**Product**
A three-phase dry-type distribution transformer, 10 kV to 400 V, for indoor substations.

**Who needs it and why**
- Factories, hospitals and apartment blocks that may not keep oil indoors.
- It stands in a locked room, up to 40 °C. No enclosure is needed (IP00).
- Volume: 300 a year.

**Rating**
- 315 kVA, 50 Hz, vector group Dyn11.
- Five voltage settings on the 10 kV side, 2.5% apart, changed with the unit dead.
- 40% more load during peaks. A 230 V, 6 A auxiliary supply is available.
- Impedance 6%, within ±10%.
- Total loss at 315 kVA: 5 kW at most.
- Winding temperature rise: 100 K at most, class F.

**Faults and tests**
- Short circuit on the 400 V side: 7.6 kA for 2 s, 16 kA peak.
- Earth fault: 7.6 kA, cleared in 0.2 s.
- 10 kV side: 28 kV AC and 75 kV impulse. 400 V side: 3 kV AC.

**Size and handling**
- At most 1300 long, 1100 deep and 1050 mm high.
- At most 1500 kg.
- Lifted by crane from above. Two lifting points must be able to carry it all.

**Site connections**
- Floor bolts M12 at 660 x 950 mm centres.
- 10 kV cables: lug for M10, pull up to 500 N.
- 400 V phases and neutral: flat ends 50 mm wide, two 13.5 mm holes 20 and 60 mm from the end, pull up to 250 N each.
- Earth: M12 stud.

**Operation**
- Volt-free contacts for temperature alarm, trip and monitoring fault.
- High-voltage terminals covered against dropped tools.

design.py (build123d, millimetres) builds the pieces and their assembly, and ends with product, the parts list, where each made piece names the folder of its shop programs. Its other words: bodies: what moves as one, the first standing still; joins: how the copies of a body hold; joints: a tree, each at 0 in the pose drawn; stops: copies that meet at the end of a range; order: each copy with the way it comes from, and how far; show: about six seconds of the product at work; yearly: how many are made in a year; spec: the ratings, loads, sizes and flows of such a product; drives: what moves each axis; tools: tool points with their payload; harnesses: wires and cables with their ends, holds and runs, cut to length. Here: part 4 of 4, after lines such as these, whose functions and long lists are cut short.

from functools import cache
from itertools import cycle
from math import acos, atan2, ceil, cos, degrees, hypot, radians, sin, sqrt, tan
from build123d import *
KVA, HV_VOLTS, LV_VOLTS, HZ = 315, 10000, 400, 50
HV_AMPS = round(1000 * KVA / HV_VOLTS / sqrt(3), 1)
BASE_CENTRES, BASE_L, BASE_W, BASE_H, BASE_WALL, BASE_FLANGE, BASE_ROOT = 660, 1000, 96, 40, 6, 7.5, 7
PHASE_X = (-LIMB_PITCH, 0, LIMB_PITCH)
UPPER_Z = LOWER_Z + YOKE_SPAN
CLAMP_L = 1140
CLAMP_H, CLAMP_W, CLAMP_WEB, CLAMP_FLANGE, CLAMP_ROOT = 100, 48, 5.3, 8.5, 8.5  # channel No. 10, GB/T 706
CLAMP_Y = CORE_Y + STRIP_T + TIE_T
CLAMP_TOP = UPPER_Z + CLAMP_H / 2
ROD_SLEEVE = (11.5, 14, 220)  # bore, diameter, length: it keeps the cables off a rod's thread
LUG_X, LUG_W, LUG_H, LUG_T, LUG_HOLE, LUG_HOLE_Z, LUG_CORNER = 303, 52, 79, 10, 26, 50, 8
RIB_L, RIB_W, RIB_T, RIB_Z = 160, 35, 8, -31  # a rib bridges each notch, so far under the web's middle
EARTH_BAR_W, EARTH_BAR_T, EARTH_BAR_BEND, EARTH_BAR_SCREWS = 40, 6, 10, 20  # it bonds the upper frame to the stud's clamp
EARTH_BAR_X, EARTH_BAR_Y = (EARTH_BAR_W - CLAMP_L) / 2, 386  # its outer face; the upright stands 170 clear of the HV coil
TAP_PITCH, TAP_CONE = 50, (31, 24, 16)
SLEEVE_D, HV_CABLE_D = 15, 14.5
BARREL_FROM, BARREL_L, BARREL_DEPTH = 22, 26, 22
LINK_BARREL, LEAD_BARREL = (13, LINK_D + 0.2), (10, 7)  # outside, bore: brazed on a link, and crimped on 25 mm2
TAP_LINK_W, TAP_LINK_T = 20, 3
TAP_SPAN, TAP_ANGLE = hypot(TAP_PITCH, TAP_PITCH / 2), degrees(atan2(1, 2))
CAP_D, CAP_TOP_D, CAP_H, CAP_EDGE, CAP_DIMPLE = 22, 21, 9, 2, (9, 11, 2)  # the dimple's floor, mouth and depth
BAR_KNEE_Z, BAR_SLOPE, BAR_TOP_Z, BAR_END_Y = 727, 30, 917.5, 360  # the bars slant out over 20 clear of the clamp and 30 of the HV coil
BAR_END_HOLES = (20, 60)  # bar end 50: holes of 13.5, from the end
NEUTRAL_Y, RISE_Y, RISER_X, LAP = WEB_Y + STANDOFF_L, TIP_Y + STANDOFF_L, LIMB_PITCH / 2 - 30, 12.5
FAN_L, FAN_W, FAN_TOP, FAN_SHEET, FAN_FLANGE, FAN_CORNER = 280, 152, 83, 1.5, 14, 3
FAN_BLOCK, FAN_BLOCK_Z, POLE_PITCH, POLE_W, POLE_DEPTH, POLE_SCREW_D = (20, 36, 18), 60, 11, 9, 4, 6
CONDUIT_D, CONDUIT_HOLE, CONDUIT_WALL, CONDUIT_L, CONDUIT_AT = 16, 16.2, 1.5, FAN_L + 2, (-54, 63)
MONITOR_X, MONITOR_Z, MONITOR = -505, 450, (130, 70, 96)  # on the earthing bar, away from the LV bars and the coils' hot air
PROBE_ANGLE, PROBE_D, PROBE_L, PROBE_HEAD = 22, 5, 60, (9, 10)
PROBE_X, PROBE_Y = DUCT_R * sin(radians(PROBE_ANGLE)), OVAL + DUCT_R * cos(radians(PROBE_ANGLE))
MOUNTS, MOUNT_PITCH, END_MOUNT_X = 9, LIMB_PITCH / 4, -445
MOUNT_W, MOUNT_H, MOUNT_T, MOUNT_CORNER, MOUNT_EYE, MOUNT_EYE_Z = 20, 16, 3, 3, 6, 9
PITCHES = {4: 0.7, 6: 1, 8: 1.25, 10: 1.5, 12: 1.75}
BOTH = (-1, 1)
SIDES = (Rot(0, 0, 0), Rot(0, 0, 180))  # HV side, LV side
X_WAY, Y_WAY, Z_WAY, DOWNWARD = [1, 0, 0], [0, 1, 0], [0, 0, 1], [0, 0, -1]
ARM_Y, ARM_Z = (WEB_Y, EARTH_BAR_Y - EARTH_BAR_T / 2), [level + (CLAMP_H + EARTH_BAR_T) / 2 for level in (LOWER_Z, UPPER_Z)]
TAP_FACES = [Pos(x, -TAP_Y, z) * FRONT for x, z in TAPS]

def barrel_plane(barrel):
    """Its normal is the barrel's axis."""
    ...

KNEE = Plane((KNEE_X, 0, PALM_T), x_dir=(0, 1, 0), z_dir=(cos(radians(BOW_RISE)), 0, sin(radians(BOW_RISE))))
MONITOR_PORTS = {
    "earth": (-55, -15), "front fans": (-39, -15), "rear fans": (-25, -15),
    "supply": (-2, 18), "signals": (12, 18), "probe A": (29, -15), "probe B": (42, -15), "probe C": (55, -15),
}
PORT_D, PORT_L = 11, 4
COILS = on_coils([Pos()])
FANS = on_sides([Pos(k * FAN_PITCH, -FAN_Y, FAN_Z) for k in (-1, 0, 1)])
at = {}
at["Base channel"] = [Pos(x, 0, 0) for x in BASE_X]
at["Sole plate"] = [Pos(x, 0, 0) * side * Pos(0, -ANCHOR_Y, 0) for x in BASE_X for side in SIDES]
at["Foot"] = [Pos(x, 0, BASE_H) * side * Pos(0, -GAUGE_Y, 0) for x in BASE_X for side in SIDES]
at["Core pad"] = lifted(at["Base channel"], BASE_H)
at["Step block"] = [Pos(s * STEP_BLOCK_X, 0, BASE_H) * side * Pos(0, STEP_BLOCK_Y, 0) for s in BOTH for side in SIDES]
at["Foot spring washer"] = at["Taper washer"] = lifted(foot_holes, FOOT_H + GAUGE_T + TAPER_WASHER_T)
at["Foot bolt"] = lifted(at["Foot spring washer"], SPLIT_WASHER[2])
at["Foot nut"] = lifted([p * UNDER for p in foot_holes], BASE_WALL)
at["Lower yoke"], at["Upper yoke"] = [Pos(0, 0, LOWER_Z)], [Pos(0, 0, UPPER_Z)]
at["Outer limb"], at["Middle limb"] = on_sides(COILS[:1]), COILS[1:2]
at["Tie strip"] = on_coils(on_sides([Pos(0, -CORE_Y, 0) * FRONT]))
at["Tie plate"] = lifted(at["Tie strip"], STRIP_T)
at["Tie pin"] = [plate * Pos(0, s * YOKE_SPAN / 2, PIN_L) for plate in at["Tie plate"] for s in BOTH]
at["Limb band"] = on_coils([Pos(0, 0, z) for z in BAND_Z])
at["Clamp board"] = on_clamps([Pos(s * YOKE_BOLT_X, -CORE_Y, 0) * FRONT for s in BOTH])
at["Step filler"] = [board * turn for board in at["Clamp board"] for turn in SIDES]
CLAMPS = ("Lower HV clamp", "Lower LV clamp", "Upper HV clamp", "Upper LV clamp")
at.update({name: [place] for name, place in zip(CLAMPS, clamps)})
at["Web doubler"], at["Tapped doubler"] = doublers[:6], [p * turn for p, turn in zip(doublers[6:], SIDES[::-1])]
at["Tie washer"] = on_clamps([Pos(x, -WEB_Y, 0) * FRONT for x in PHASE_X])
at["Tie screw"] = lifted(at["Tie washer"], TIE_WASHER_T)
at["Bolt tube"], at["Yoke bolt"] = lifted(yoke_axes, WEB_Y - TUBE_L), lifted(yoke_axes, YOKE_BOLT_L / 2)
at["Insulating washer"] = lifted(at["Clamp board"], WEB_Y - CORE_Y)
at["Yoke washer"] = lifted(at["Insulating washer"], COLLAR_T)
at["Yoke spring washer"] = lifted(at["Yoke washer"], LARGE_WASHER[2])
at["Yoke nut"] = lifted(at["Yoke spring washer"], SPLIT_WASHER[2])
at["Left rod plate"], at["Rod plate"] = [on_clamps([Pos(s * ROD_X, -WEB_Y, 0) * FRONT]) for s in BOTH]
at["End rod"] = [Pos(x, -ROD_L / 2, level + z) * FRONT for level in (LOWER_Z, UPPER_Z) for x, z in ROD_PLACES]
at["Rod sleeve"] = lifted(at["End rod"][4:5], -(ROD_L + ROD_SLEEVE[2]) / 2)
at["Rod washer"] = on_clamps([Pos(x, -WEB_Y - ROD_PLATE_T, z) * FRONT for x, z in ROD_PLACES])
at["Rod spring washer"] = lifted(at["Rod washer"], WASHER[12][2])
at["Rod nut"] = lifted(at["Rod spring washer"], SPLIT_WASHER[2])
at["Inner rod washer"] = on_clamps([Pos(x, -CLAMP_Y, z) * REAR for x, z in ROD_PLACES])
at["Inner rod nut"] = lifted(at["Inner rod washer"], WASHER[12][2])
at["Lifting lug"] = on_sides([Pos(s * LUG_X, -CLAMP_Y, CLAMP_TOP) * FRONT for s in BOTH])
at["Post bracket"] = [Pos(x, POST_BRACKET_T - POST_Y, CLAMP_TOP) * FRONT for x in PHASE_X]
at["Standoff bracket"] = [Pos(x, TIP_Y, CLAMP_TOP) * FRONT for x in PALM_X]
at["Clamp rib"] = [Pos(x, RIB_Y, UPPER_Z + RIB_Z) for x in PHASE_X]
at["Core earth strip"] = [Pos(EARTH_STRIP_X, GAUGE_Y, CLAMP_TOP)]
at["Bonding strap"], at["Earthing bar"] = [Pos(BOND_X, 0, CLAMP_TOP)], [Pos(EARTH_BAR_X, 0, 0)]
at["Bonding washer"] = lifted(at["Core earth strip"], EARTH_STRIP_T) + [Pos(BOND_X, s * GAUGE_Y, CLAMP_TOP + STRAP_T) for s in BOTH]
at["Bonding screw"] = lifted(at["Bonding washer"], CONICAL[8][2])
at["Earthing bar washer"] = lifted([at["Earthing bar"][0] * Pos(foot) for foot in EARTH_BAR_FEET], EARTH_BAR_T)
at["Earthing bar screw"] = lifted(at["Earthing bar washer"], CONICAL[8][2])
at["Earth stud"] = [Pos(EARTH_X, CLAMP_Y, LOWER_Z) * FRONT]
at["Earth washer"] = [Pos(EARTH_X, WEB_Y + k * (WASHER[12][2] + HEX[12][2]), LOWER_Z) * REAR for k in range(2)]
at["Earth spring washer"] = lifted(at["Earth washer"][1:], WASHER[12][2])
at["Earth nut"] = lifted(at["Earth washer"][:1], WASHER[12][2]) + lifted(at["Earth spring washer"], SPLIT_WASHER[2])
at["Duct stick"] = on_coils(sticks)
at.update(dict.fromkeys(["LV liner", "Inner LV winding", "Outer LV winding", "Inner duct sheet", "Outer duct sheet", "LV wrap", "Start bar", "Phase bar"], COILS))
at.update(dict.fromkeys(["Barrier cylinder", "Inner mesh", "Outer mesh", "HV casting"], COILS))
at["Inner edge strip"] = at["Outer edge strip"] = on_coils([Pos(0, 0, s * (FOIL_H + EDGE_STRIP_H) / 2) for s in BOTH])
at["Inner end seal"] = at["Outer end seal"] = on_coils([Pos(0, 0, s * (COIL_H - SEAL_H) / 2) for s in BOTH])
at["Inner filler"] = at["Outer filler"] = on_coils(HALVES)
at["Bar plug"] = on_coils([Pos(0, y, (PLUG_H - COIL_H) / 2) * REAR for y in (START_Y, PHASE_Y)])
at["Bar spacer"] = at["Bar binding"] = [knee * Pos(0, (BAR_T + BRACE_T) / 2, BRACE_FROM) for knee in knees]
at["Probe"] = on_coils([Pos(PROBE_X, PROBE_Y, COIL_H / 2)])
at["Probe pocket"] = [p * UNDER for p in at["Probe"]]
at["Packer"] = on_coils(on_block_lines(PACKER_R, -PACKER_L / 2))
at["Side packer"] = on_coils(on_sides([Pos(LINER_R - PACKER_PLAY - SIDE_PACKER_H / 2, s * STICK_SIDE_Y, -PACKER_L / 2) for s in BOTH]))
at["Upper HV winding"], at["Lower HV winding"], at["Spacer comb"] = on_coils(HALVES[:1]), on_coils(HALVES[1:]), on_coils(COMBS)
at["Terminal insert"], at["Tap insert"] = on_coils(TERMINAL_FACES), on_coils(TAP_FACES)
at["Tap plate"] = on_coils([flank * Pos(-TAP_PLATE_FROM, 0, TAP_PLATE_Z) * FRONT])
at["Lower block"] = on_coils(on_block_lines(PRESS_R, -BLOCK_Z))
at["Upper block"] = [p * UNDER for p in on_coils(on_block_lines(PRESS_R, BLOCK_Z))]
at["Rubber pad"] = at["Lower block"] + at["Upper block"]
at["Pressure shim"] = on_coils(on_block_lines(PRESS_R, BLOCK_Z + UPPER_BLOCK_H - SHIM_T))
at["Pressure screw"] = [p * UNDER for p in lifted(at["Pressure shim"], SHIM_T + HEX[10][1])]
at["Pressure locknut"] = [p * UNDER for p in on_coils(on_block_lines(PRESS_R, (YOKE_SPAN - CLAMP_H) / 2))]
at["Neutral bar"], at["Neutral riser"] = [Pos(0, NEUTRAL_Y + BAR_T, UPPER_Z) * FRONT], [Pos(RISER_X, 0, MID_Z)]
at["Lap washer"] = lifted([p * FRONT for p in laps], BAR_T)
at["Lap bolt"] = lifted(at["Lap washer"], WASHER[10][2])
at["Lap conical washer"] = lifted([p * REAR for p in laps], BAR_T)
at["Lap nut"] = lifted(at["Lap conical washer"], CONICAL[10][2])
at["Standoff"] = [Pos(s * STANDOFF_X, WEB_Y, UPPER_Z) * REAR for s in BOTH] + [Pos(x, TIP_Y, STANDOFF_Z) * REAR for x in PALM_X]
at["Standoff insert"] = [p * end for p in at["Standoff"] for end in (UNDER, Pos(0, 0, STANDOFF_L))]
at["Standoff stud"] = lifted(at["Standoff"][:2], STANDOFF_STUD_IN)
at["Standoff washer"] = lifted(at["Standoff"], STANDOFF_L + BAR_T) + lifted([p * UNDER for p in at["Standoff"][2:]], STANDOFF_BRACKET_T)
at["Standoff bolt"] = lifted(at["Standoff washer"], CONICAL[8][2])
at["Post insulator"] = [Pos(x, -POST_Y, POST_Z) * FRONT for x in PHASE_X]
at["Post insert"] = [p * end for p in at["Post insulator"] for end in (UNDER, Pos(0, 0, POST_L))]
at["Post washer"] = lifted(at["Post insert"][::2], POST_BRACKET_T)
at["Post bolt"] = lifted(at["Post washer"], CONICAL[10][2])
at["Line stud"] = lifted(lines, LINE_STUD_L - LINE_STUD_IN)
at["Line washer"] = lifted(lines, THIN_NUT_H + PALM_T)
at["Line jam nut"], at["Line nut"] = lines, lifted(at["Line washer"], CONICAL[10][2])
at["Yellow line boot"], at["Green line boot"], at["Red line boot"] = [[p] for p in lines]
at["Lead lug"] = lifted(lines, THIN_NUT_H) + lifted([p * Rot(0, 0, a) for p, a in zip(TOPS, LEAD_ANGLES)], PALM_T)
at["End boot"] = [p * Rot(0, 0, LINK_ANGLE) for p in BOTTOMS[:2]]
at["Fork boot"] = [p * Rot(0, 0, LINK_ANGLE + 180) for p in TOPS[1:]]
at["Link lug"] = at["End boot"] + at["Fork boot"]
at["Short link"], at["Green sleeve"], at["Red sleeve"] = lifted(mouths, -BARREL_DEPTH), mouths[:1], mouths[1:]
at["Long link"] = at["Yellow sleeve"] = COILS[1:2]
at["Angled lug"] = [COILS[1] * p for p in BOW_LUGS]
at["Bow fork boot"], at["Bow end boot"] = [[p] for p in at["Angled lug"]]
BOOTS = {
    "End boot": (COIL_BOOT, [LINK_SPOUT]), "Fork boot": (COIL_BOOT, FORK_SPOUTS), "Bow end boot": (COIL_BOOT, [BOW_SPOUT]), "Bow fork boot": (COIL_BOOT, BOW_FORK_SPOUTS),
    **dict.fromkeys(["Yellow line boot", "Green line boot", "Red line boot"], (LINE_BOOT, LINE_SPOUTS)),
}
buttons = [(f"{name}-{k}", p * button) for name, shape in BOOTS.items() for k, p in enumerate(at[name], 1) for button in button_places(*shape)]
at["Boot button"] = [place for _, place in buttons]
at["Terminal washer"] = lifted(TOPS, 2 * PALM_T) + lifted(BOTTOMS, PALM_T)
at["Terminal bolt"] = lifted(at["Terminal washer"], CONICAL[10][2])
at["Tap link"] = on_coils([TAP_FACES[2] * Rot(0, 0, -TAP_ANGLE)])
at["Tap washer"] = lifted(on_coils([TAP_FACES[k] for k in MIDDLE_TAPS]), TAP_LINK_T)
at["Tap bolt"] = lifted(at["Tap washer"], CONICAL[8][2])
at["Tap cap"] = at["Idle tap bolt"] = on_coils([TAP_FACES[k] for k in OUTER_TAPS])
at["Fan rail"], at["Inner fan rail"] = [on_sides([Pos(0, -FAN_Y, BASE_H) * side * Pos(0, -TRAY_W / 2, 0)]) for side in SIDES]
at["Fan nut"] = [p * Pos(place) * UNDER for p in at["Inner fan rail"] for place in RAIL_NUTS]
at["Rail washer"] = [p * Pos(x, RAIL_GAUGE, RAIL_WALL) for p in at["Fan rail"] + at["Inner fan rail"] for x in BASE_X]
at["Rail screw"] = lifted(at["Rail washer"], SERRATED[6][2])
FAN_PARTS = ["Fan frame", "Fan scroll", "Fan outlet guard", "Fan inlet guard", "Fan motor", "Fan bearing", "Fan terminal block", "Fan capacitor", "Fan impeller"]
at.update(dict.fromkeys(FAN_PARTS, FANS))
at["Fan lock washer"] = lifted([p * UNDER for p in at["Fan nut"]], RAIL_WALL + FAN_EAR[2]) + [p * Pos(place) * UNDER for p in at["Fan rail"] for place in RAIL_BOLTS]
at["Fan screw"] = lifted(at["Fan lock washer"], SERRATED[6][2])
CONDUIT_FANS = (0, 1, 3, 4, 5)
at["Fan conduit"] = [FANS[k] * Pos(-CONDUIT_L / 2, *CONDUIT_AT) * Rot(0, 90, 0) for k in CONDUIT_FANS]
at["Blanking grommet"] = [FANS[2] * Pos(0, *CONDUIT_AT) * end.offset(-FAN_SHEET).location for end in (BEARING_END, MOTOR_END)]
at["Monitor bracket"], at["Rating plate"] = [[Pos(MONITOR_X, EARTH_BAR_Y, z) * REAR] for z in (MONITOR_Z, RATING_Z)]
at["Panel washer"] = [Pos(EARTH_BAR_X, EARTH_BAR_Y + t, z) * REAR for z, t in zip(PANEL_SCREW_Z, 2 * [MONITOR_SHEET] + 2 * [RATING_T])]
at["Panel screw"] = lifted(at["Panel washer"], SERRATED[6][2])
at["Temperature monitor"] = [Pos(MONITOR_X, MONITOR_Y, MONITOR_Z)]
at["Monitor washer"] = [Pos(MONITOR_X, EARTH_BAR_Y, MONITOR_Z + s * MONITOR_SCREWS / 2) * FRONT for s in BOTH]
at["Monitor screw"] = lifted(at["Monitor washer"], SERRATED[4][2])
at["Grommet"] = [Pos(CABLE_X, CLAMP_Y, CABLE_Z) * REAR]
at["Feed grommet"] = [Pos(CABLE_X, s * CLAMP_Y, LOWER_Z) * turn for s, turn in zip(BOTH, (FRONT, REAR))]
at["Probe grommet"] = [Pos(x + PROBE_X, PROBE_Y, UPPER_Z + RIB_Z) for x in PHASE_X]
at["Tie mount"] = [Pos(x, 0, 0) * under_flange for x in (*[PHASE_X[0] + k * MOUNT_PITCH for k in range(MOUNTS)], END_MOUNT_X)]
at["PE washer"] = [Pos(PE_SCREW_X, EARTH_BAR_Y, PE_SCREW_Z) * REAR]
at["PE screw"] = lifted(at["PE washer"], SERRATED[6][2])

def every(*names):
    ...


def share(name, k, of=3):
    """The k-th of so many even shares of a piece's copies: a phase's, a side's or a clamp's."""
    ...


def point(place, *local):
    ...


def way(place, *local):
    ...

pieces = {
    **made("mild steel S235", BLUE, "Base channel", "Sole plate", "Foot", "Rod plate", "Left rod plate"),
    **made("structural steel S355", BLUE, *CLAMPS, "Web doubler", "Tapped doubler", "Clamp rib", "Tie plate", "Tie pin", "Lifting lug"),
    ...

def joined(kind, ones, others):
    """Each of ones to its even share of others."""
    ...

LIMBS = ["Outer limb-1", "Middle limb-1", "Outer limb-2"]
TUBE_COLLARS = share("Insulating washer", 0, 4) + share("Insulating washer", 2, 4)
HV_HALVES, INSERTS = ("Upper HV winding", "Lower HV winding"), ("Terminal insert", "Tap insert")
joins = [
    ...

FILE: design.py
    # The buttons close the boots' skirts, which then grip their seats
    *[[button, copy, "snap"] for button, (copy, _) in zip(every("Boot button"), buttons)],
    *joined("press", every("HV casting"), ["Bow fork boot-1", "End boot-1", "Fork boot-1", "End boot-2", "Fork boot-2", "Bow end boot-1"]),
    *joined("press", every("Post insulator"), every("Yellow line boot", "Green line boot", "Red line boot")),
    *joined("glue", [f"Fan frame-{k + 1}" for k in CONDUIT_FANS], every("Fan conduit")),  # a bead of sealant at each end plate
    *joined("press", every("Inner fan rail"), every("Fan nut")),  # self-clinching
    *joined("press", every("Idle tap bolt"), every("Tap cap")),
]

# ---------------------------------------------------------------- what moves
bodies, joints, stops, drives = {"frame": every("Base channel")}, [], [], []
for k, fan in enumerate(FANS, 1):
    bodies[f"impeller {k}"] = [f"Fan impeller-{k}"]
    joints.append({"name": f"fan {k}", "type": "hinge", "on": "frame", "moves": f"impeller {k}", "at": point(fan), "axis": way(fan, -1, 0, 0)})
    drives.append({"joint": f"fan {k}", "by": [f"Fan motor-{k}", f"Fan impeller-{k}"], "rated": 0.15, "peak": 0.3, "speed": 2800 * 6, "brake": False})

# Off-circuit tap change: unscrew the next tap's capped bolt, take one bolt out, ease the other, and swing the link round it.
# Step by step the link reaches five pairs of taps, 10.5 to 9.5 kV; the joints give the step from 10 to 10.25 kV
# The capped bolt is turned by hand, and then goes into the tap that has come free.
PHASES, TAP_OUT, TAP_EASED, TAP_SWING = "ABC", 12 * 360, 360, 2 * TAP_ANGLE
TAP_RANGE = [round(TAP_ANGLE + s * degrees(acos((TAP_LINK_W + CAP_D) / 2 / TAP_PITCH)), 1) for s in BOTH]  # from cap to cap

for k, phase in enumerate(PHASES):
    cap, pivot, end = [{"at": point(COILS[k] * face), "axis": [0, -1, 0]} for face in TAP_FACES[1:4]]
    link, bolts, washers = f"Tap link-{k + 1}", share("Tap bolt", k), share("Tap washer", k)
    thread = {"type": "screw", "pitch": PITCHES[8], "range": [0, TAP_OUT], "comes_out": True}
    bodies |= {f"cap {phase}": [share(name, k)[1] for name in ("Idle tap bolt", "Tap cap")], f"link {phase}": [link], f"pivot {phase}": [bolts[0], washers[0]], f"bolt {phase}": [bolts[1], washers[1]]}
    joints += [
        {"name": f"tap cap {phase}", "on": "frame", "moves": f"cap {phase}", **cap, **thread},
        {"name": f"pivot bolt {phase}", "on": "frame", "moves": f"pivot {phase}", **pivot, **thread},
        {"name": f"tap link {phase}", "type": "hinge", "on": "frame", "moves": f"link {phase}", **pivot, "range": TAP_RANGE, "holds_by": [washers[0], link],
         "after": {f"tap cap {phase}": TAP_OUT, f"tap bolt {phase}": TAP_OUT, f"pivot bolt {phase}": TAP_EASED}},
        {"name": f"tap bolt {phase}", "on": "frame", "moves": f"bolt {phase}", **end, **thread},
    ]
    stops += [{"joint": f"tap link {phase}", "at": angle, "between": [link, share("Tap cap", k)[n]]} for angle, n in zip(TAP_RANGE, (2, 0))]


def in_all_phases(moves, seconds):
    return {"move": {f"{name} {phase}": value for name, value in moves.items() for phase in PHASES}, "seconds": seconds}


show = [
    in_all_phases({"tap cap": TAP_OUT, "tap bolt": TAP_OUT, "pivot bolt": TAP_EASED}, 1.2),
    in_all_phases({"tap link": TAP_SWING}, 1),
    in_all_phases({"tap link": 0}, 0.8),
    in_all_phases({"tap cap": 0, "tap bolt": 0, "pivot bolt": 0}, 1.2),
    {"move": {f"fan {k + 1}": 1440 for k in range(len(FANS))}, "seconds": 2.5, "steady": True},
]

# ---------------------------------------------------------------- wiring
# Supplies and loads:
#   10 kV, 18.2 A from the site's switchgear: line studs, HV leads, top terminals; the three links close the delta.
#   400 V, 455 A to the site's board: phase bars and neutral riser.
#   230 V, 2.3 A from the site's auxiliary board, fused 6 A: supply cable to the monitor.
#   Six fans, 230 V 0.36 A each: each row of three has its own relay, 2 A fuse and cable from the monitor.
#   Three Pt100 probes: the monitor's inputs, by screened cables in a harness of their own; the screens are earthed at the monitor only.
#   Alarm, trip and fault: three volt-free contacts, each on its own pair of the signal cable, for the switchgear's own supply.
#   The fault relay is held in while all is well: its contact closes when the 230 V, a fuse or a probe fails.
#   Earth: the site's conductor on the stud M12; the upper clamps by earthing bar and bonding strap, beside the tie plates;
#   the core by its one strip, the monitor by its own screw, each fan by a wire.
LEAD_WAYS = [  # x from the limb, z
    [(-97, 813), (-122, 767), (-128, 728), (-110, 678)],
    [(-97, 821), (-120, 773), (-125, 732), (-103, 686)],
    [(-106, 833), (-130, 793), (-135, 757), (-120, 716), (-86, 680)],
]
LEAD_LENGTHS = (304, 305, 311)
HANK_FROM, HANK_PITCH, HANK_TURNS, HANK_W, HANK_H, HANK_R, HANK_TURN_L = -508, 13.5, 4, 78, 130, 30, 365
HANK_Y = -CLAMP_Y - CLAMP_W / 2


def hv_lead(k):
    mouth = barrel_plane(LEAD_BARREL).offset(BARREL_FROM + BARREL_L).location
    ends = {
        name: {"on": on, "drawn": f"Lead lug-{n + 1}", "by": "ring M10", "at": point(at["Lead lug"][n] * mouth), "out": way(at["Lead lug"][n], 1, 0, 0)}
        for name, on, n in (("line", f"Line stud-{k + 1}", k), ("coil", share("Terminal insert", k)[0], k + 3))
    }
    colour, y = ("yellow", "turquoise", "red")[k], (ends["line"]["at"][1] + ends["coil"]["at"][1]) / 2
    return {
        "name": f"HV lead {PHASES[k]}", "after": "Lead lug-6", "ends": ends,
        "runs": [["line", LEAD_LENGTHS[k], *[[PHASE_X[k] + x, y, z] for x, z in LEAD_WAYS[k]], "coil"]],
        "cables": [{"kind": f"1x25 {colour} silicone cable 10 kV", "d": HV_CABLE_D, "from": "line", "to": "coil", "cores": [[f"HV {PHASES[k]}", "1", "1", colour, HV_AMPS]]}],
    }


def port(name):
    """The cable goes on through this gland to screw terminals in the monitor"""
    return {"on": "Temperature monitor-1", "by": "lead", "at": point(at["Temperature monitor"][0], *MONITOR_PORTS[name], -MONITOR[2] / 2 - PORT_L), "out": DOWNWARD}


def grommet_hold(name, number=1):
    return {"by": f"{name}-{number}", "at": point(at[name][number - 1], 0, 0, CLAMP_WEB / 2), "along": Y_WAY}


def sleeve_tie(y):
    x, _, z = point(at["Rod sleeve"][0])
    return {"tie": "Rod sleeve-1", "at": [x - ROD_SLEEVE[1], y, z], "along": Y_WAY}


def bar_tie(y, z, along, dx=0):
    return {"tie": "Earthing bar-1", "at": [EARTH_BAR_X + dx, y, z], "along": along}


def on_fan(k, x, y):
    return point(FANS[k - 1], x, y, CONDUIT_AT[1])


def through_conduit(k, toward):
    return [on_fan(k, toward * x * (FAN_L / 2 + 8), CONDUIT_AT[0]) for x in (-1, -0.8, 0, 0.8, 1)]


def dressed(start, length, end, *points, **more):
    return {"via": [start, length, *points, end], "dressed": True, **more}


def in_conduit(fan):
    return {"in": f"Fan conduit-{CONDUIT_FANS.index(fan - 1) + 1}"}


def mount_tie(number):
    place = at["Tie mount"][number - 1]
    return {"tie": f"Tie mount-{number}", "at": point(place, 0, MOUNT_H + 4.5, MOUNT_T / 2), "along": way(place, 1, 0, 0)}


LOOP_X = -FAN_L / 2 - 50
SLEEVED = {"cover": "white sleeve"}
FAN_CORES = (("FAN L", "white", 0.36), ("N", "blue", 0.36), ("PE", "green-yellow", 0))  # amps a fan; two wires at one terminal share a twin ferrule
fan_harness = {
    "name": "Fans",
    "ends": {
        "front": port("front fans"), "rear": port("rear fans"),
        **{f"f{k}": {"on": f"Fan terminal block-{k}", "by": "ferrule", "at": point(fan, -FAN_L / 2 - FAN_BLOCK[0], 0, FAN_BLOCK_Z), "out": way(fan, -1, 0, 0), "row": way(fan, 0, 1, 0), "pitch": POLE_PITCH}
           for k, fan in enumerate(FANS, 1)},
    },
    "holds": {
        "high": bar_tie(EARTH_BAR_Y + 5.5, 310, Z_WAY, 10), "low": bar_tie(EARTH_BAR_Y + 5.5, 240, Z_WAY, 10),
        "arm": bar_tie(330, ARM_Z[0] - 6.5, Y_WAY), "toe": bar_tie(250, ARM_Z[0] - 6.5, Y_WAY),
        "lv web": grommet_hold("Feed grommet", 2), "hv web": grommet_hold("Feed grommet", 1),
    },
    "runs": [
        ["front", 95, "high"], ["rear", 95, "high"], ["high", 71, "low"],
        ["low", 135, [-544, 394, 200], [-548, 387, 170], [-550, 360, 165], "arm", 81, "toe", 130, "lv web", 275, "hv web"],
        ["hv web", 265, [-552, -220, 135], [-566, -320, 168], "f1"],
        dressed("f1", 451, "f2", on_fan(1, LOOP_X, -27), *through_conduit(1, 1), on_fan(2, LOOP_X, -20), **in_conduit(1)),
        dressed("f2", 442, "f3", on_fan(2, LOOP_X + 8, -27), *through_conduit(2, 1), on_fan(3, LOOP_X, -20), **in_conduit(2)),
        dressed("low", 478, "f6", [-536, 400, 200], *through_conduit(6, -1), on_fan(6, LOOP_X + 8, -50), on_fan(6, LOOP_X - 6, -27), **in_conduit(6)),
        dressed("f6", 442, "f5", on_fan(6, LOOP_X, -20), *through_conduit(5, -1), on_fan(5, LOOP_X + 8, -27), **in_conduit(5), **SLEEVED),
        dressed("f5", 451, "f4", on_fan(5, LOOP_X, -20), *through_conduit(4, -1), on_fan(4, LOOP_X, -27), **in_conduit(4), **SLEEVED),
    ],
    "wires": [
        [net, f"{a}.{pin}", f"{b}.{pin}", f"0.75 mm2 {colour} silicone", round(amps * (2 - k), 2)]
        for chain in (("f1", "f2", "f3"), ("f6", "f5", "f4"))
        for k, (a, b) in enumerate(zip(chain, chain[1:]))
        for pin, (net, colour, amps) in enumerate(FAN_CORES, 1)
    ],
    "cables": [
        {"kind": "3x0.75 white silicone cable", "d": 5.7, "from": row, "to": first,
         "cores": [[net, str(pin), str(pin), colour, round(3 * amps, 2)] for pin, (net, colour, amps) in enumerate(FAN_CORES, 1)]}
        for row, first in (("front", "f1"), ("rear", "f6"))
    ],
}


def hank(turn):
    """A turn of the cables' spare length, which is wound round the HV clamp's end for delivery and taped on its top."""
    y, z = HANK_W / 2 - HANK_R, HANK_H / 2 - HANK_R
    corners = [(cy, cz, radians(90 * k + a)) for k, (cy, cz) in enumerate(((-y, z), (-y, -z), (y, -z), (y, z)), 1) for a in (15, 45, 75)]
    return [
        [round(v, 1) for v in (HANK_FROM - HANK_PITCH * (turn + n / len(corners)), HANK_Y + cy + HANK_R * cos(a), UPPER_Z + cz + HANK_R * sin(a))]
        for n, (cy, cz, a) in enumerate(corners)
    ]


SUPPLY_CORES = (("L", "brown", 2.3), ("N", "blue", 2.3), ("PE", "green-yellow", 0))
SIGNAL_CORES = (("ALARM COM", "white", 0.1), ("ALARM", "grey", 0.1), ("TRIP COM", "red", 0.5), ("TRIP", "black", 0.5), ("FAULT COM", "orange", 0.1), ("FAULT", "violet", 0.1))
TRUNK_Y = EARTH_BAR_Y - EARTH_BAR_T - 7.5
TRUNK_Z, MAINS_X, PROBES_X = (365, 535, 675, 785), -13, 15  # supply and contacts run up one edge of the earthing bar, the probes' cables down the other


def trunk_ties(dx, shift):
    return {
        **{f"b{k}": bar_tie(TRUNK_Y, z + shift, Z_WAY, dx) for k, z in enumerate(TRUNK_Z)},
        "arm": bar_tie(310 + shift, CLAMP_TOP - 7.5, Y_WAY, dx), "toe": bar_tie(255 + shift, CLAMP_TOP - 7.5, Y_WAY, dx),
    }


control_harness = {
    "name": "Control",
    "ends": {
        "supply": port("supply"), "signals": port("signals"),
        "site": {"by": "open", "at": [HANK_FROM - HANK_PITCH * HANK_TURNS, HANK_Y - HANK_W / 2, UPPER_Z - 30], "out": Z_WAY},
    },
    "holds": {
        "gather": {"at": [-500, 442, 320], "along": Z_WAY},
        **trunk_ties(MAINS_X, 0),
        "web": grommet_hold("Grommet"), "rod": sleeve_tie(15), "hank": sleeve_tie(-60),
        **{f"h{k}": {"by": "tape", "on": "Upper HV clamp-1", "at": [HANK_FROM - k * HANK_PITCH, HANK_Y, CLAMP_TOP + HANK_PITCH / 2], "along": Y_WAY} for k in range(HANK_TURNS + 1)},
    },
    "runs": [
        ["supply", 81, "gather"], ["signals", 81, "gather"],
        ["gather", 220, [-502, 425, 280], [-515, 385, 265], [-550, 370, 300], "b0"],
        ["b0", 171, "b1", 141, "b2", 111, "b3", 107, "arm", 55.5, "toe", 145, "web", 135, "rod", 76, "hank"],
        ["hank", 150, [-510, -90, 790], [-508, -117, 825], "h0"],
        *[[f"h{k}", HANK_TURN_L, *hank(k), f"h{k + 1}"] for k in range(HANK_TURNS)],
        [f"h{HANK_TURNS}", 125, *hank(HANK_TURNS)[:3], "site"],
    ],
    "cables": [
        {"kind": "3x0.75 white silicone cable", "d": 5.7, "from": "site", "to": "supply",
         "cores": [[net, str(n), str(n), colour, amps] for n, (net, colour, amps) in enumerate(SUPPLY_CORES, 1)]},
        {"kind": "6x0.75 white silicone cable", "d": 7.6, "from": "site", "to": "signals",
         "cores": [[net, str(n + len(SUPPLY_CORES)), str(n), colour, amps] for n, (net, colour, amps) in enumerate(SIGNAL_CORES, 1)]},
    ],
}

# Over the coils the ties are ETFE, good for 170 C
probe_harness = {
    "name": "Probes",
    "ends": {
        **{f"in{phase}": port(f"probe {phase}") for phase in PHASES},
        **{f"pt{phase}": {"on": copy, "by": "lead", "at": point(place, 0, 0, PROBE_HEAD[1]), "out": Z_WAY} for phase, copy, place in zip(PHASES, every("Probe"), at["Probe"])},
    },
    "holds": {
        **{f"rib{phase}": {"by": copy, "at": point(place, 0, 0, RIB_T / 2), "along": Z_WAY} for phase, copy, place in zip(PHASES, every("Probe grommet"), at["Probe grommet"])},
        **{f"t{k}": mount_tie(k) for k in range(1, MOUNTS + 1)},
        "end": mount_tie(MOUNTS + 1), "gather": {"at": [-463, 409, 340], "along": Z_WAY},
        **trunk_ties(PROBES_X, 8),
    },
    "runs": [
        *[[f"pt{phase}", 67, f"rib{phase}", 80, [x + PROBE_X - 4, PROBE_Y, 812], f"t{4 * k + 1}"] for k, (phase, x) in enumerate(zip(PHASES, PHASE_X))],
        *[[f"t{k + 1}", round(MOUNT_PITCH) + 1, f"t{k}"] for k in range(1, MOUNTS)],
        ["t1", 61, "end", 150, [-495, 168, 839], [-524, 215, 847], "toe"],
        ["toe", 55.5, "arm", 96, "b3", 111, "b2", 141, "b1", 171, "b0"],
        ["b0", 165, [-528, 372, 325], [-497, 388, 297], [-468, 406, 318], "gather"],
        *[[f"in{phase}", length, "gather"] for phase, length in zip(PHASES, (62, 59, 62))],
    ],
    "cables": [
        {"kind": "3x0.14 screened white PTFE cable", "d": 3.8, "from": f"pt{phase}", "to": f"in{phase}",
         "cores": [[f"PT {phase}{n}", str(n), str(n), colour, 0.001] for n, colour in enumerate(("white", "red", "red"), 1)]}
        for phase in PHASES
    ],
}

earth_harness = {
    "name": "Monitor earth",
    "ends": {"monitor": port("earth"), "frame": {"on": "PE screw-1", "by": "ring M6", "at": point(at["PE washer"][0]), "out": Z_WAY, "row": Y_WAY}},
    "runs": [["monitor", 65, "frame"]],
    "wires": [["PE", "monitor.1", "frame.1", "1.5 mm2 green-yellow silicone", 0]],
}

# ---------------------------------------------------------------- order of assembly
ABOVE, BELOW, HV_SIDE, LV_SIDE = [0, 0, 1], [0, 0, -1], [0, -1, 0], [0, 1, 0]
PAST_THE_BARS = [[0, 20, 0], [60, 0, 0], [0, 200, 0]]
LAP_SET = ("Lap washer", "Lap bolt", "Lap conical washer", "Lap nut")


def put(copies, start=ABOVE, travel=60):
    return {"put": copies, "from": start, "travel": travel}


def formed(copies, how):
    return {"put": copies, "in_place": how}


def axial(copies, travel=40):
    """Steps in which each copy comes in along its own z; copies of one piece that point alike go in together."""
    batches = {}
    for copy in copies:
        name, _, number = copy.rpartition("-")
        batches.setdefault((name, *way(at[name][int(number) - 1], 0, 0, 1)), []).append(copy)
    return [put(batch, list(key[1:]), travel) for key, batch in batches.items()]


def group(name, first, *steps):
    return {"group": name, "steps": [{"put": first}, *steps]}


def clamp_bolts(level):
    """The yoke bolts are drawn first, to 40 N m: 16 kN each. The end rods then get 5 N m, 2 kN each, for the corner joints.
    Their inner nuts are run up to the webs, and the outer ones are locked on them with 40 N m: so the rods cannot bow the clamps,
    and each pair is a strut and a tie against the twist of the pressure screws."""
    mine = lambda *names: [copy for name in names for copy in share(name, level, 2)]
    return [
        *[put([copy], way(side, s, 0, 0), 120) for s, name in zip(BOTH, ("Left rod plate", "Rod plate")) for copy, side in zip(mine(name), SIDES)],
        put(groups("bush", (2 * level + 1, 2 * level + 2)), HV_SIDE, 400),
        *axial(mine("Inner rod washer", "Inner rod nut")),  # each rod takes them on between the clamps
        *axial(mine("Yoke bolt", "End rod"), 400),
        *axial(share("Insulating washer", 2 * level + 1, 4), 45),
        *axial(mine("Yoke washer", "Yoke spring washer", "Yoke nut", "Rod washer", "Rod spring washer", "Rod nut"), 45),
    ]


def lv_coil(k):
    """It grows outward on the mandrel. Each bar is welded to the foil's free end on the winder's table, clear of the coil, and is wound in with it."""
    return group(
        f"LV coil {k + 1}", share("LV liner", k),
        put(share("Start bar", k), LV_SIDE, 120),
        put(share("Inner filler", k), LV_SIDE),
        put(share("Bar plug", k)[:1], LV_SIDE),
        formed(share("Inner LV winding", k), "wound"),
        formed(share("Inner edge strip", k), "wound"),
        formed(share("Inner duct sheet", k), "wound"),
        put(share("Duct stick", k) + share("Probe pocket", k), BELOW, 500),
        formed(share("Outer duct sheet", k), "wound"),
        formed(share("Outer LV winding", k), "wound"),
        put(share("Phase bar", k), LV_SIDE, 120),
        formed(share("Outer edge strip", k), "wound"),
        put(share("Outer filler", k), LV_SIDE),
        put(share("Bar plug", k)[1:], LV_SIDE),
        formed(share("LV wrap", k), "wound"),
        formed(share("Inner end seal", k) + share("Outer end seal", k), "poured"),
        put(share("Bar spacer", k), X_WAY),
        formed(share("Bar binding", k), "wound"),
    )


def hv_coil(k):
    return group(
        f"HV coil {k + 1}", share("Inner mesh", k),
        put(share("Spacer comb", k), ABOVE, 500),
        formed([copy for name in HV_HALVES for copy in share(name, k)], "wound"),
        formed(share("Outer mesh", k), "wound"),
        put([copy for name in INSERTS for copy in share(name, k)], HV_SIDE),
        formed(share("HV casting", k), "poured"),
        *axial(share("Tap plate", k)),
    )


def groups(name, numbers):
    return [f"@{name} {k}" for k in numbers]


order = [
    *[group(f"base {k + 1}", share("Base channel", k, 2), put(share("Sole plate", k, 2) + share("Foot nut", k, 2), BELOW), put(share("Foot", k, 2))) for k in range(2)],
    *[group(f"lower clamp {k + 1}", every(CLAMPS[k]), *axial(share("Web doubler", k))) for k in range(2)],
    group("HV clamp", every("Upper HV clamp"), *axial(share("Web doubler", 2)), put(share("Lifting lug", 0, 2) + every("Post bracket"))),
    group("LV clamp", every("Upper LV clamp"), *axial(every("Tapped doubler")), put(share("Lifting lug", 1, 2) + every("Standoff bracket")), put(every("Tie mount", "Clamp rib"), LV_SIDE)),
    *[group(f"tie {k + 1}", share("Tie plate", k, 6), *axial(share("Tie pin", k, 6))) for k in range(6)],
    *[group(f"bush {k + 1}", share("Bolt tube", k, 4), *axial([collar])) for k, collar in enumerate(TUBE_COLLARS)],
    *[group(f"board {k + 1}", share("Step filler", k, 8), *axial(share("Clamp board", k, 8))) for k in range(8)],
    *[coil(k) for coil in (lv_coil, hv_coil) for k in range(3)],
    *[group(f"post {k + 1}", share("Post insert", k), formed(share("Post insulator", k), "poured")) for k in range(3)],
    *[group(f"standoff {k + 1}", share("Standoff insert", k, 6), formed(share("Standoff", k, 6), "poured")) for k in range(6)],
    *[group(f"rail {k + 1}", share("Inner fan rail", k, 2), put(share("Fan nut", k, 2), BELOW, 20)) for k in range(2)],
    # core and lower frame: yoke and limbs are interleaved sheet by sheet on a tilting table, and stood up in their clamps
    {"put": groups("base", (1, 2))},
    put(every("Core pad", "Step block")),
    put(every("Lower yoke")),
    put(LIMBS, ABOVE, 200),
    *axial(every("Tie strip")),
    put(groups("board", (1, 2)), HV_SIDE),
    put(groups("board", (3, 4)), LV_SIDE),
    put(groups("tie", (1, 3, 5)), HV_SIDE),
    put(groups("tie", (2, 4, 6)), LV_SIDE),
    put(["@lower clamp 1"], HV_SIDE),
    put(["@lower clamp 2"], LV_SIDE),
    *axial(every("Taper washer", "Foot spring washer"), 20),
    *axial(every("Foot bolt"), 65),  # they are tightened once the yoke is clamped
    *axial(share("Tie washer", 0, 2) + share("Tie screw", 0, 2), 25),
    *clamp_bolts(0),
    *axial(["Earth stud-1", "Earth washer-1", "Earth nut-1"], 50),
    *axial(["Earth washer-2", "Earth spring washer-1", "Earth nut-2"]),
    formed(every("Limb band"), "wound"),
    # coils: HV coil, barrier and LV coil sit dry between the pads' hoods; the LV coil goes in last and comes out first, as its bars reach over the others
    put(every("Lower block")),
    put(share("Rubber pad", 0, 2)),
    put(groups("HV coil", (1, 2, 3)), ABOVE, 700),
    put(every("Barrier cylinder"), ABOVE, 700),
    put(groups("LV coil", (1, 2, 3)), ABOVE, 700),
    put(every("Packer", "Side packer"), ABOVE, 700),
    put(every("Probe"), ABOVE, 80),
    put(share("Rubber pad", 1, 2)),
    put(every("Upper block")),
    put(every("Pressure shim")),
    # upper yoke and frame: the yoke is laid into the limbs sheet by sheet
    # The pressure screws go in backed off; last, a crowfoot spanner sets their heads to 10 N m from the side, and the locknuts are run up.
    put(every("Upper yoke"), ABOVE, 200),
    put(groups("board", (5, 6)), HV_SIDE),
    {"put": groups("board", (7, 8)), "path": [[0, 20, 0], [0, 0, 150]]},
    *[{"put": every(name)[:6], "path": [[0, -35, 0], [0, 0, 200]]} for name in ("Lap washer", "Lap bolt")],
    *[
        group(
            f"{side} clamp with screws", [f"@{side} clamp"],
            *[put([copy for k in range(3) for copy in share(name, 2 * k + s, 6)], BELOW) for name in ("Pressure locknut", "Pressure screw")],
            *([*axial(every("Grommet", "Probe grommet", "Standoff stud"), 20), put(groups("standoff", (1, 2)), LV_SIDE)] if s else []),
        )
        for s, side in enumerate(("HV", "LV"))
    ],
    *[{"put": [f"@{side} clamp with screws"], "path": [[0, s * (CLAMP_WEB + 1), 0], [0, 0, 250]]} for s, side in zip(BOTH, ("HV", "LV"))],
    *axial(share("Tie washer", 2, 4) + share("Tie screw", 2, 4), 25),
    *[{"put": share(name, 3, 4), "path": PAST_THE_BARS} for name in ("Tie washer", "Tie screw")],
    *clamp_bolts(1),
    formed(every("Rod sleeve"), "threaded"),  # its rod runs through it between the clamps
    put(every("Core earth strip", "Bonding strap")),
    *axial(every("Bonding washer", "Bonding screw")),
    put(every("Earthing bar"), LV_SIDE, 120),
    *axial(every("Earthing bar washer", "Earthing bar screw", "Feed grommet"), 20),
    # LV connections
    group("neutral", every("Neutral bar"), put(every("Neutral riser"), LV_SIDE), *axial([copy for name in LAP_SET for copy in share(name, 3, 4)])),
    {"put": ["@neutral"], "path": [[0, 26, 0], [0, 0, 200]]},
    *[{"put": every(name)[:6], "path": PAST_THE_BARS} for name in LAP_SET[2:]],
    put(groups("standoff", (3, 4, 5, 6)), ABOVE, 80),
    *axial(every("Standoff washer", "Standoff bolt"), 25),
    # HV connections: the boots are spread at their slits, pushed over the tightened joints and buttoned
    put(groups("post", (1, 2, 3)), HV_SIDE),
    *axial(every("Post washer", "Post bolt", "Line stud", "Line jam nut"), 32),
    *[
        group(
            f"short link {k + 1}", share("Short link", k, 2),
            *[put([f"Link lug-{n + 1}"], way(at["Link lug"][n], -1, 0, 0)) for n in (k, k + 2)],
            formed(every(sleeve), "threaded"),  # before it is shrunk, it passes over a lug
        )
        for k, sleeve in enumerate(("Green sleeve", "Red sleeve"))
    ],
    group(
        "long link", every("Long link"),
        *[put([copy], way(place * KNEE.location, 0, 0, -1)) for copy, place in zip(every("Angled lug"), at["Angled lug"])],
        formed(every("Yellow sleeve"), "threaded"),
    ),
    put([*groups("short link", (1, 2)), "@long link"], HV_SIDE),
    *axial(every("Lead lug", "Terminal washer", "Terminal bolt", "Line washer", "Line nut")),
    formed(every(*BOOTS), "opened"),
    *axial(every("Boot button"), 10),
    *axial(every("Tap link", "Tap washer", "Tap bolt", "Idle tap bolt", "Tap cap"), 25),
    # fans and monitor
    put(every("Fan rail") + groups("rail", (1, 2))),
    *axial(every("Rail washer", "Rail screw")),
    *[{"put": [f"{name}-{k}" for name in FAN_PARTS], "path": [[0, 0, 30], way(fan, 0, -250, 0)]} for k, fan in enumerate(FANS, 1)],
    *[
        {"put": share(name, 2 * row + k, 4), "path": [[0, 0, rise], way(side, 0, -250, 0)]}
        for row, rise in enumerate((175, -20)) for name in ("Fan lock washer", "Fan screw") for k, side in enumerate(SIDES)
    ],
    *axial(every("Blanking grommet"), 15),
    *[put([f"Fan conduit-{k + 1}"], way(at["Fan conduit"][k], 0, 0, -1), 700) for k in (1, 0, 4, 3, 2)],
    group("monitor", every("Monitor bracket"), put(every("Temperature monitor"), LV_SIDE), *axial(every("Monitor washer", "Monitor screw"), 15)),
    put(["@monitor", "Rating plate-1"], LV_SIDE),
    *axial(every("Panel washer", "Panel screw", "PE washer", "PE screw"), 15),
]

product = {
    "name": "Three-phase cast-resin dry-type transformer 315 kVA 10/0.4 kV",
    "yearly": 300,
    # It stands by itself on its base channels; in service the site bolts them down
    "pieces": pieces,
    "bodies": bodies,
    "joins": joins,
    "joints": joints,
    "stops": stops,
    "drives": drives,
    "harnesses": [*map(hv_lead, range(3)), fan_harness, control_harness, probe_harness, earth_harness],
    "order": order,
    "show": show,
    "spec": {
        "size": [CLAMP_L, BASE_L, CLAMP_TOP + LUG_H],
        "grams": 1350000,
        "volts": HV_VOLTS, "amps": HV_AMPS, "hz": HZ, "bil_kv": 75, "cooling": "AN/AF",
        "ka": 7.6,  # on the LV side, at 6 % impedance
        "watts_lost": 4490,
        "ip": 0,  # IP00: it stands in a locked room or an enclosure
        "loads": [
            {"on": "Line stud-2", "newtons": 500, "way": DOWNWARD},  # the supply cable's pull
            {"on": "Phase bar-2", "newtons": 250, "way": DOWNWARD, "at": [0, BAR_END_Y - sum(BAR_END_HOLES) / 2, BAR_TOP_Z]},  # the LV cables' pull
            {"on": "Neutral riser-1", "newtons": 250, "way": DOWNWARD, "at": [RISER_X, BAR_END_Y - sum(BAR_END_HOLES) / 2, BAR_TOP_Z]},
            {"on": "Neutral riser-1", "newtons": 100, "way": X_WAY},  # 16 kA peak, against the nearest phase bar
            {"on": "Pressure screw-5", "newtons": 5000, "way": ABOVE},  # coil pressure at 10 N m; all twelve screws carry it at once
            {"on": "Lifting lug-1", "newtons": 6600, "way": ABOVE},  # half of the weight
        ],
        "swap": {"pull": ABOVE, "grip": "Lifting lug-1", "release": "anchor and terminal bolts", "live": False, "tools": True},  # it is slung from all four lugs
        "mates": [
            *[[copy, "bar end 50"] for copy in every("Phase bar", "Neutral riser")],
            *[[copy, "stud M10"] for copy in every("Line stud")],
            ["Earth stud-1", "stud M12"],
        ],
    },
}
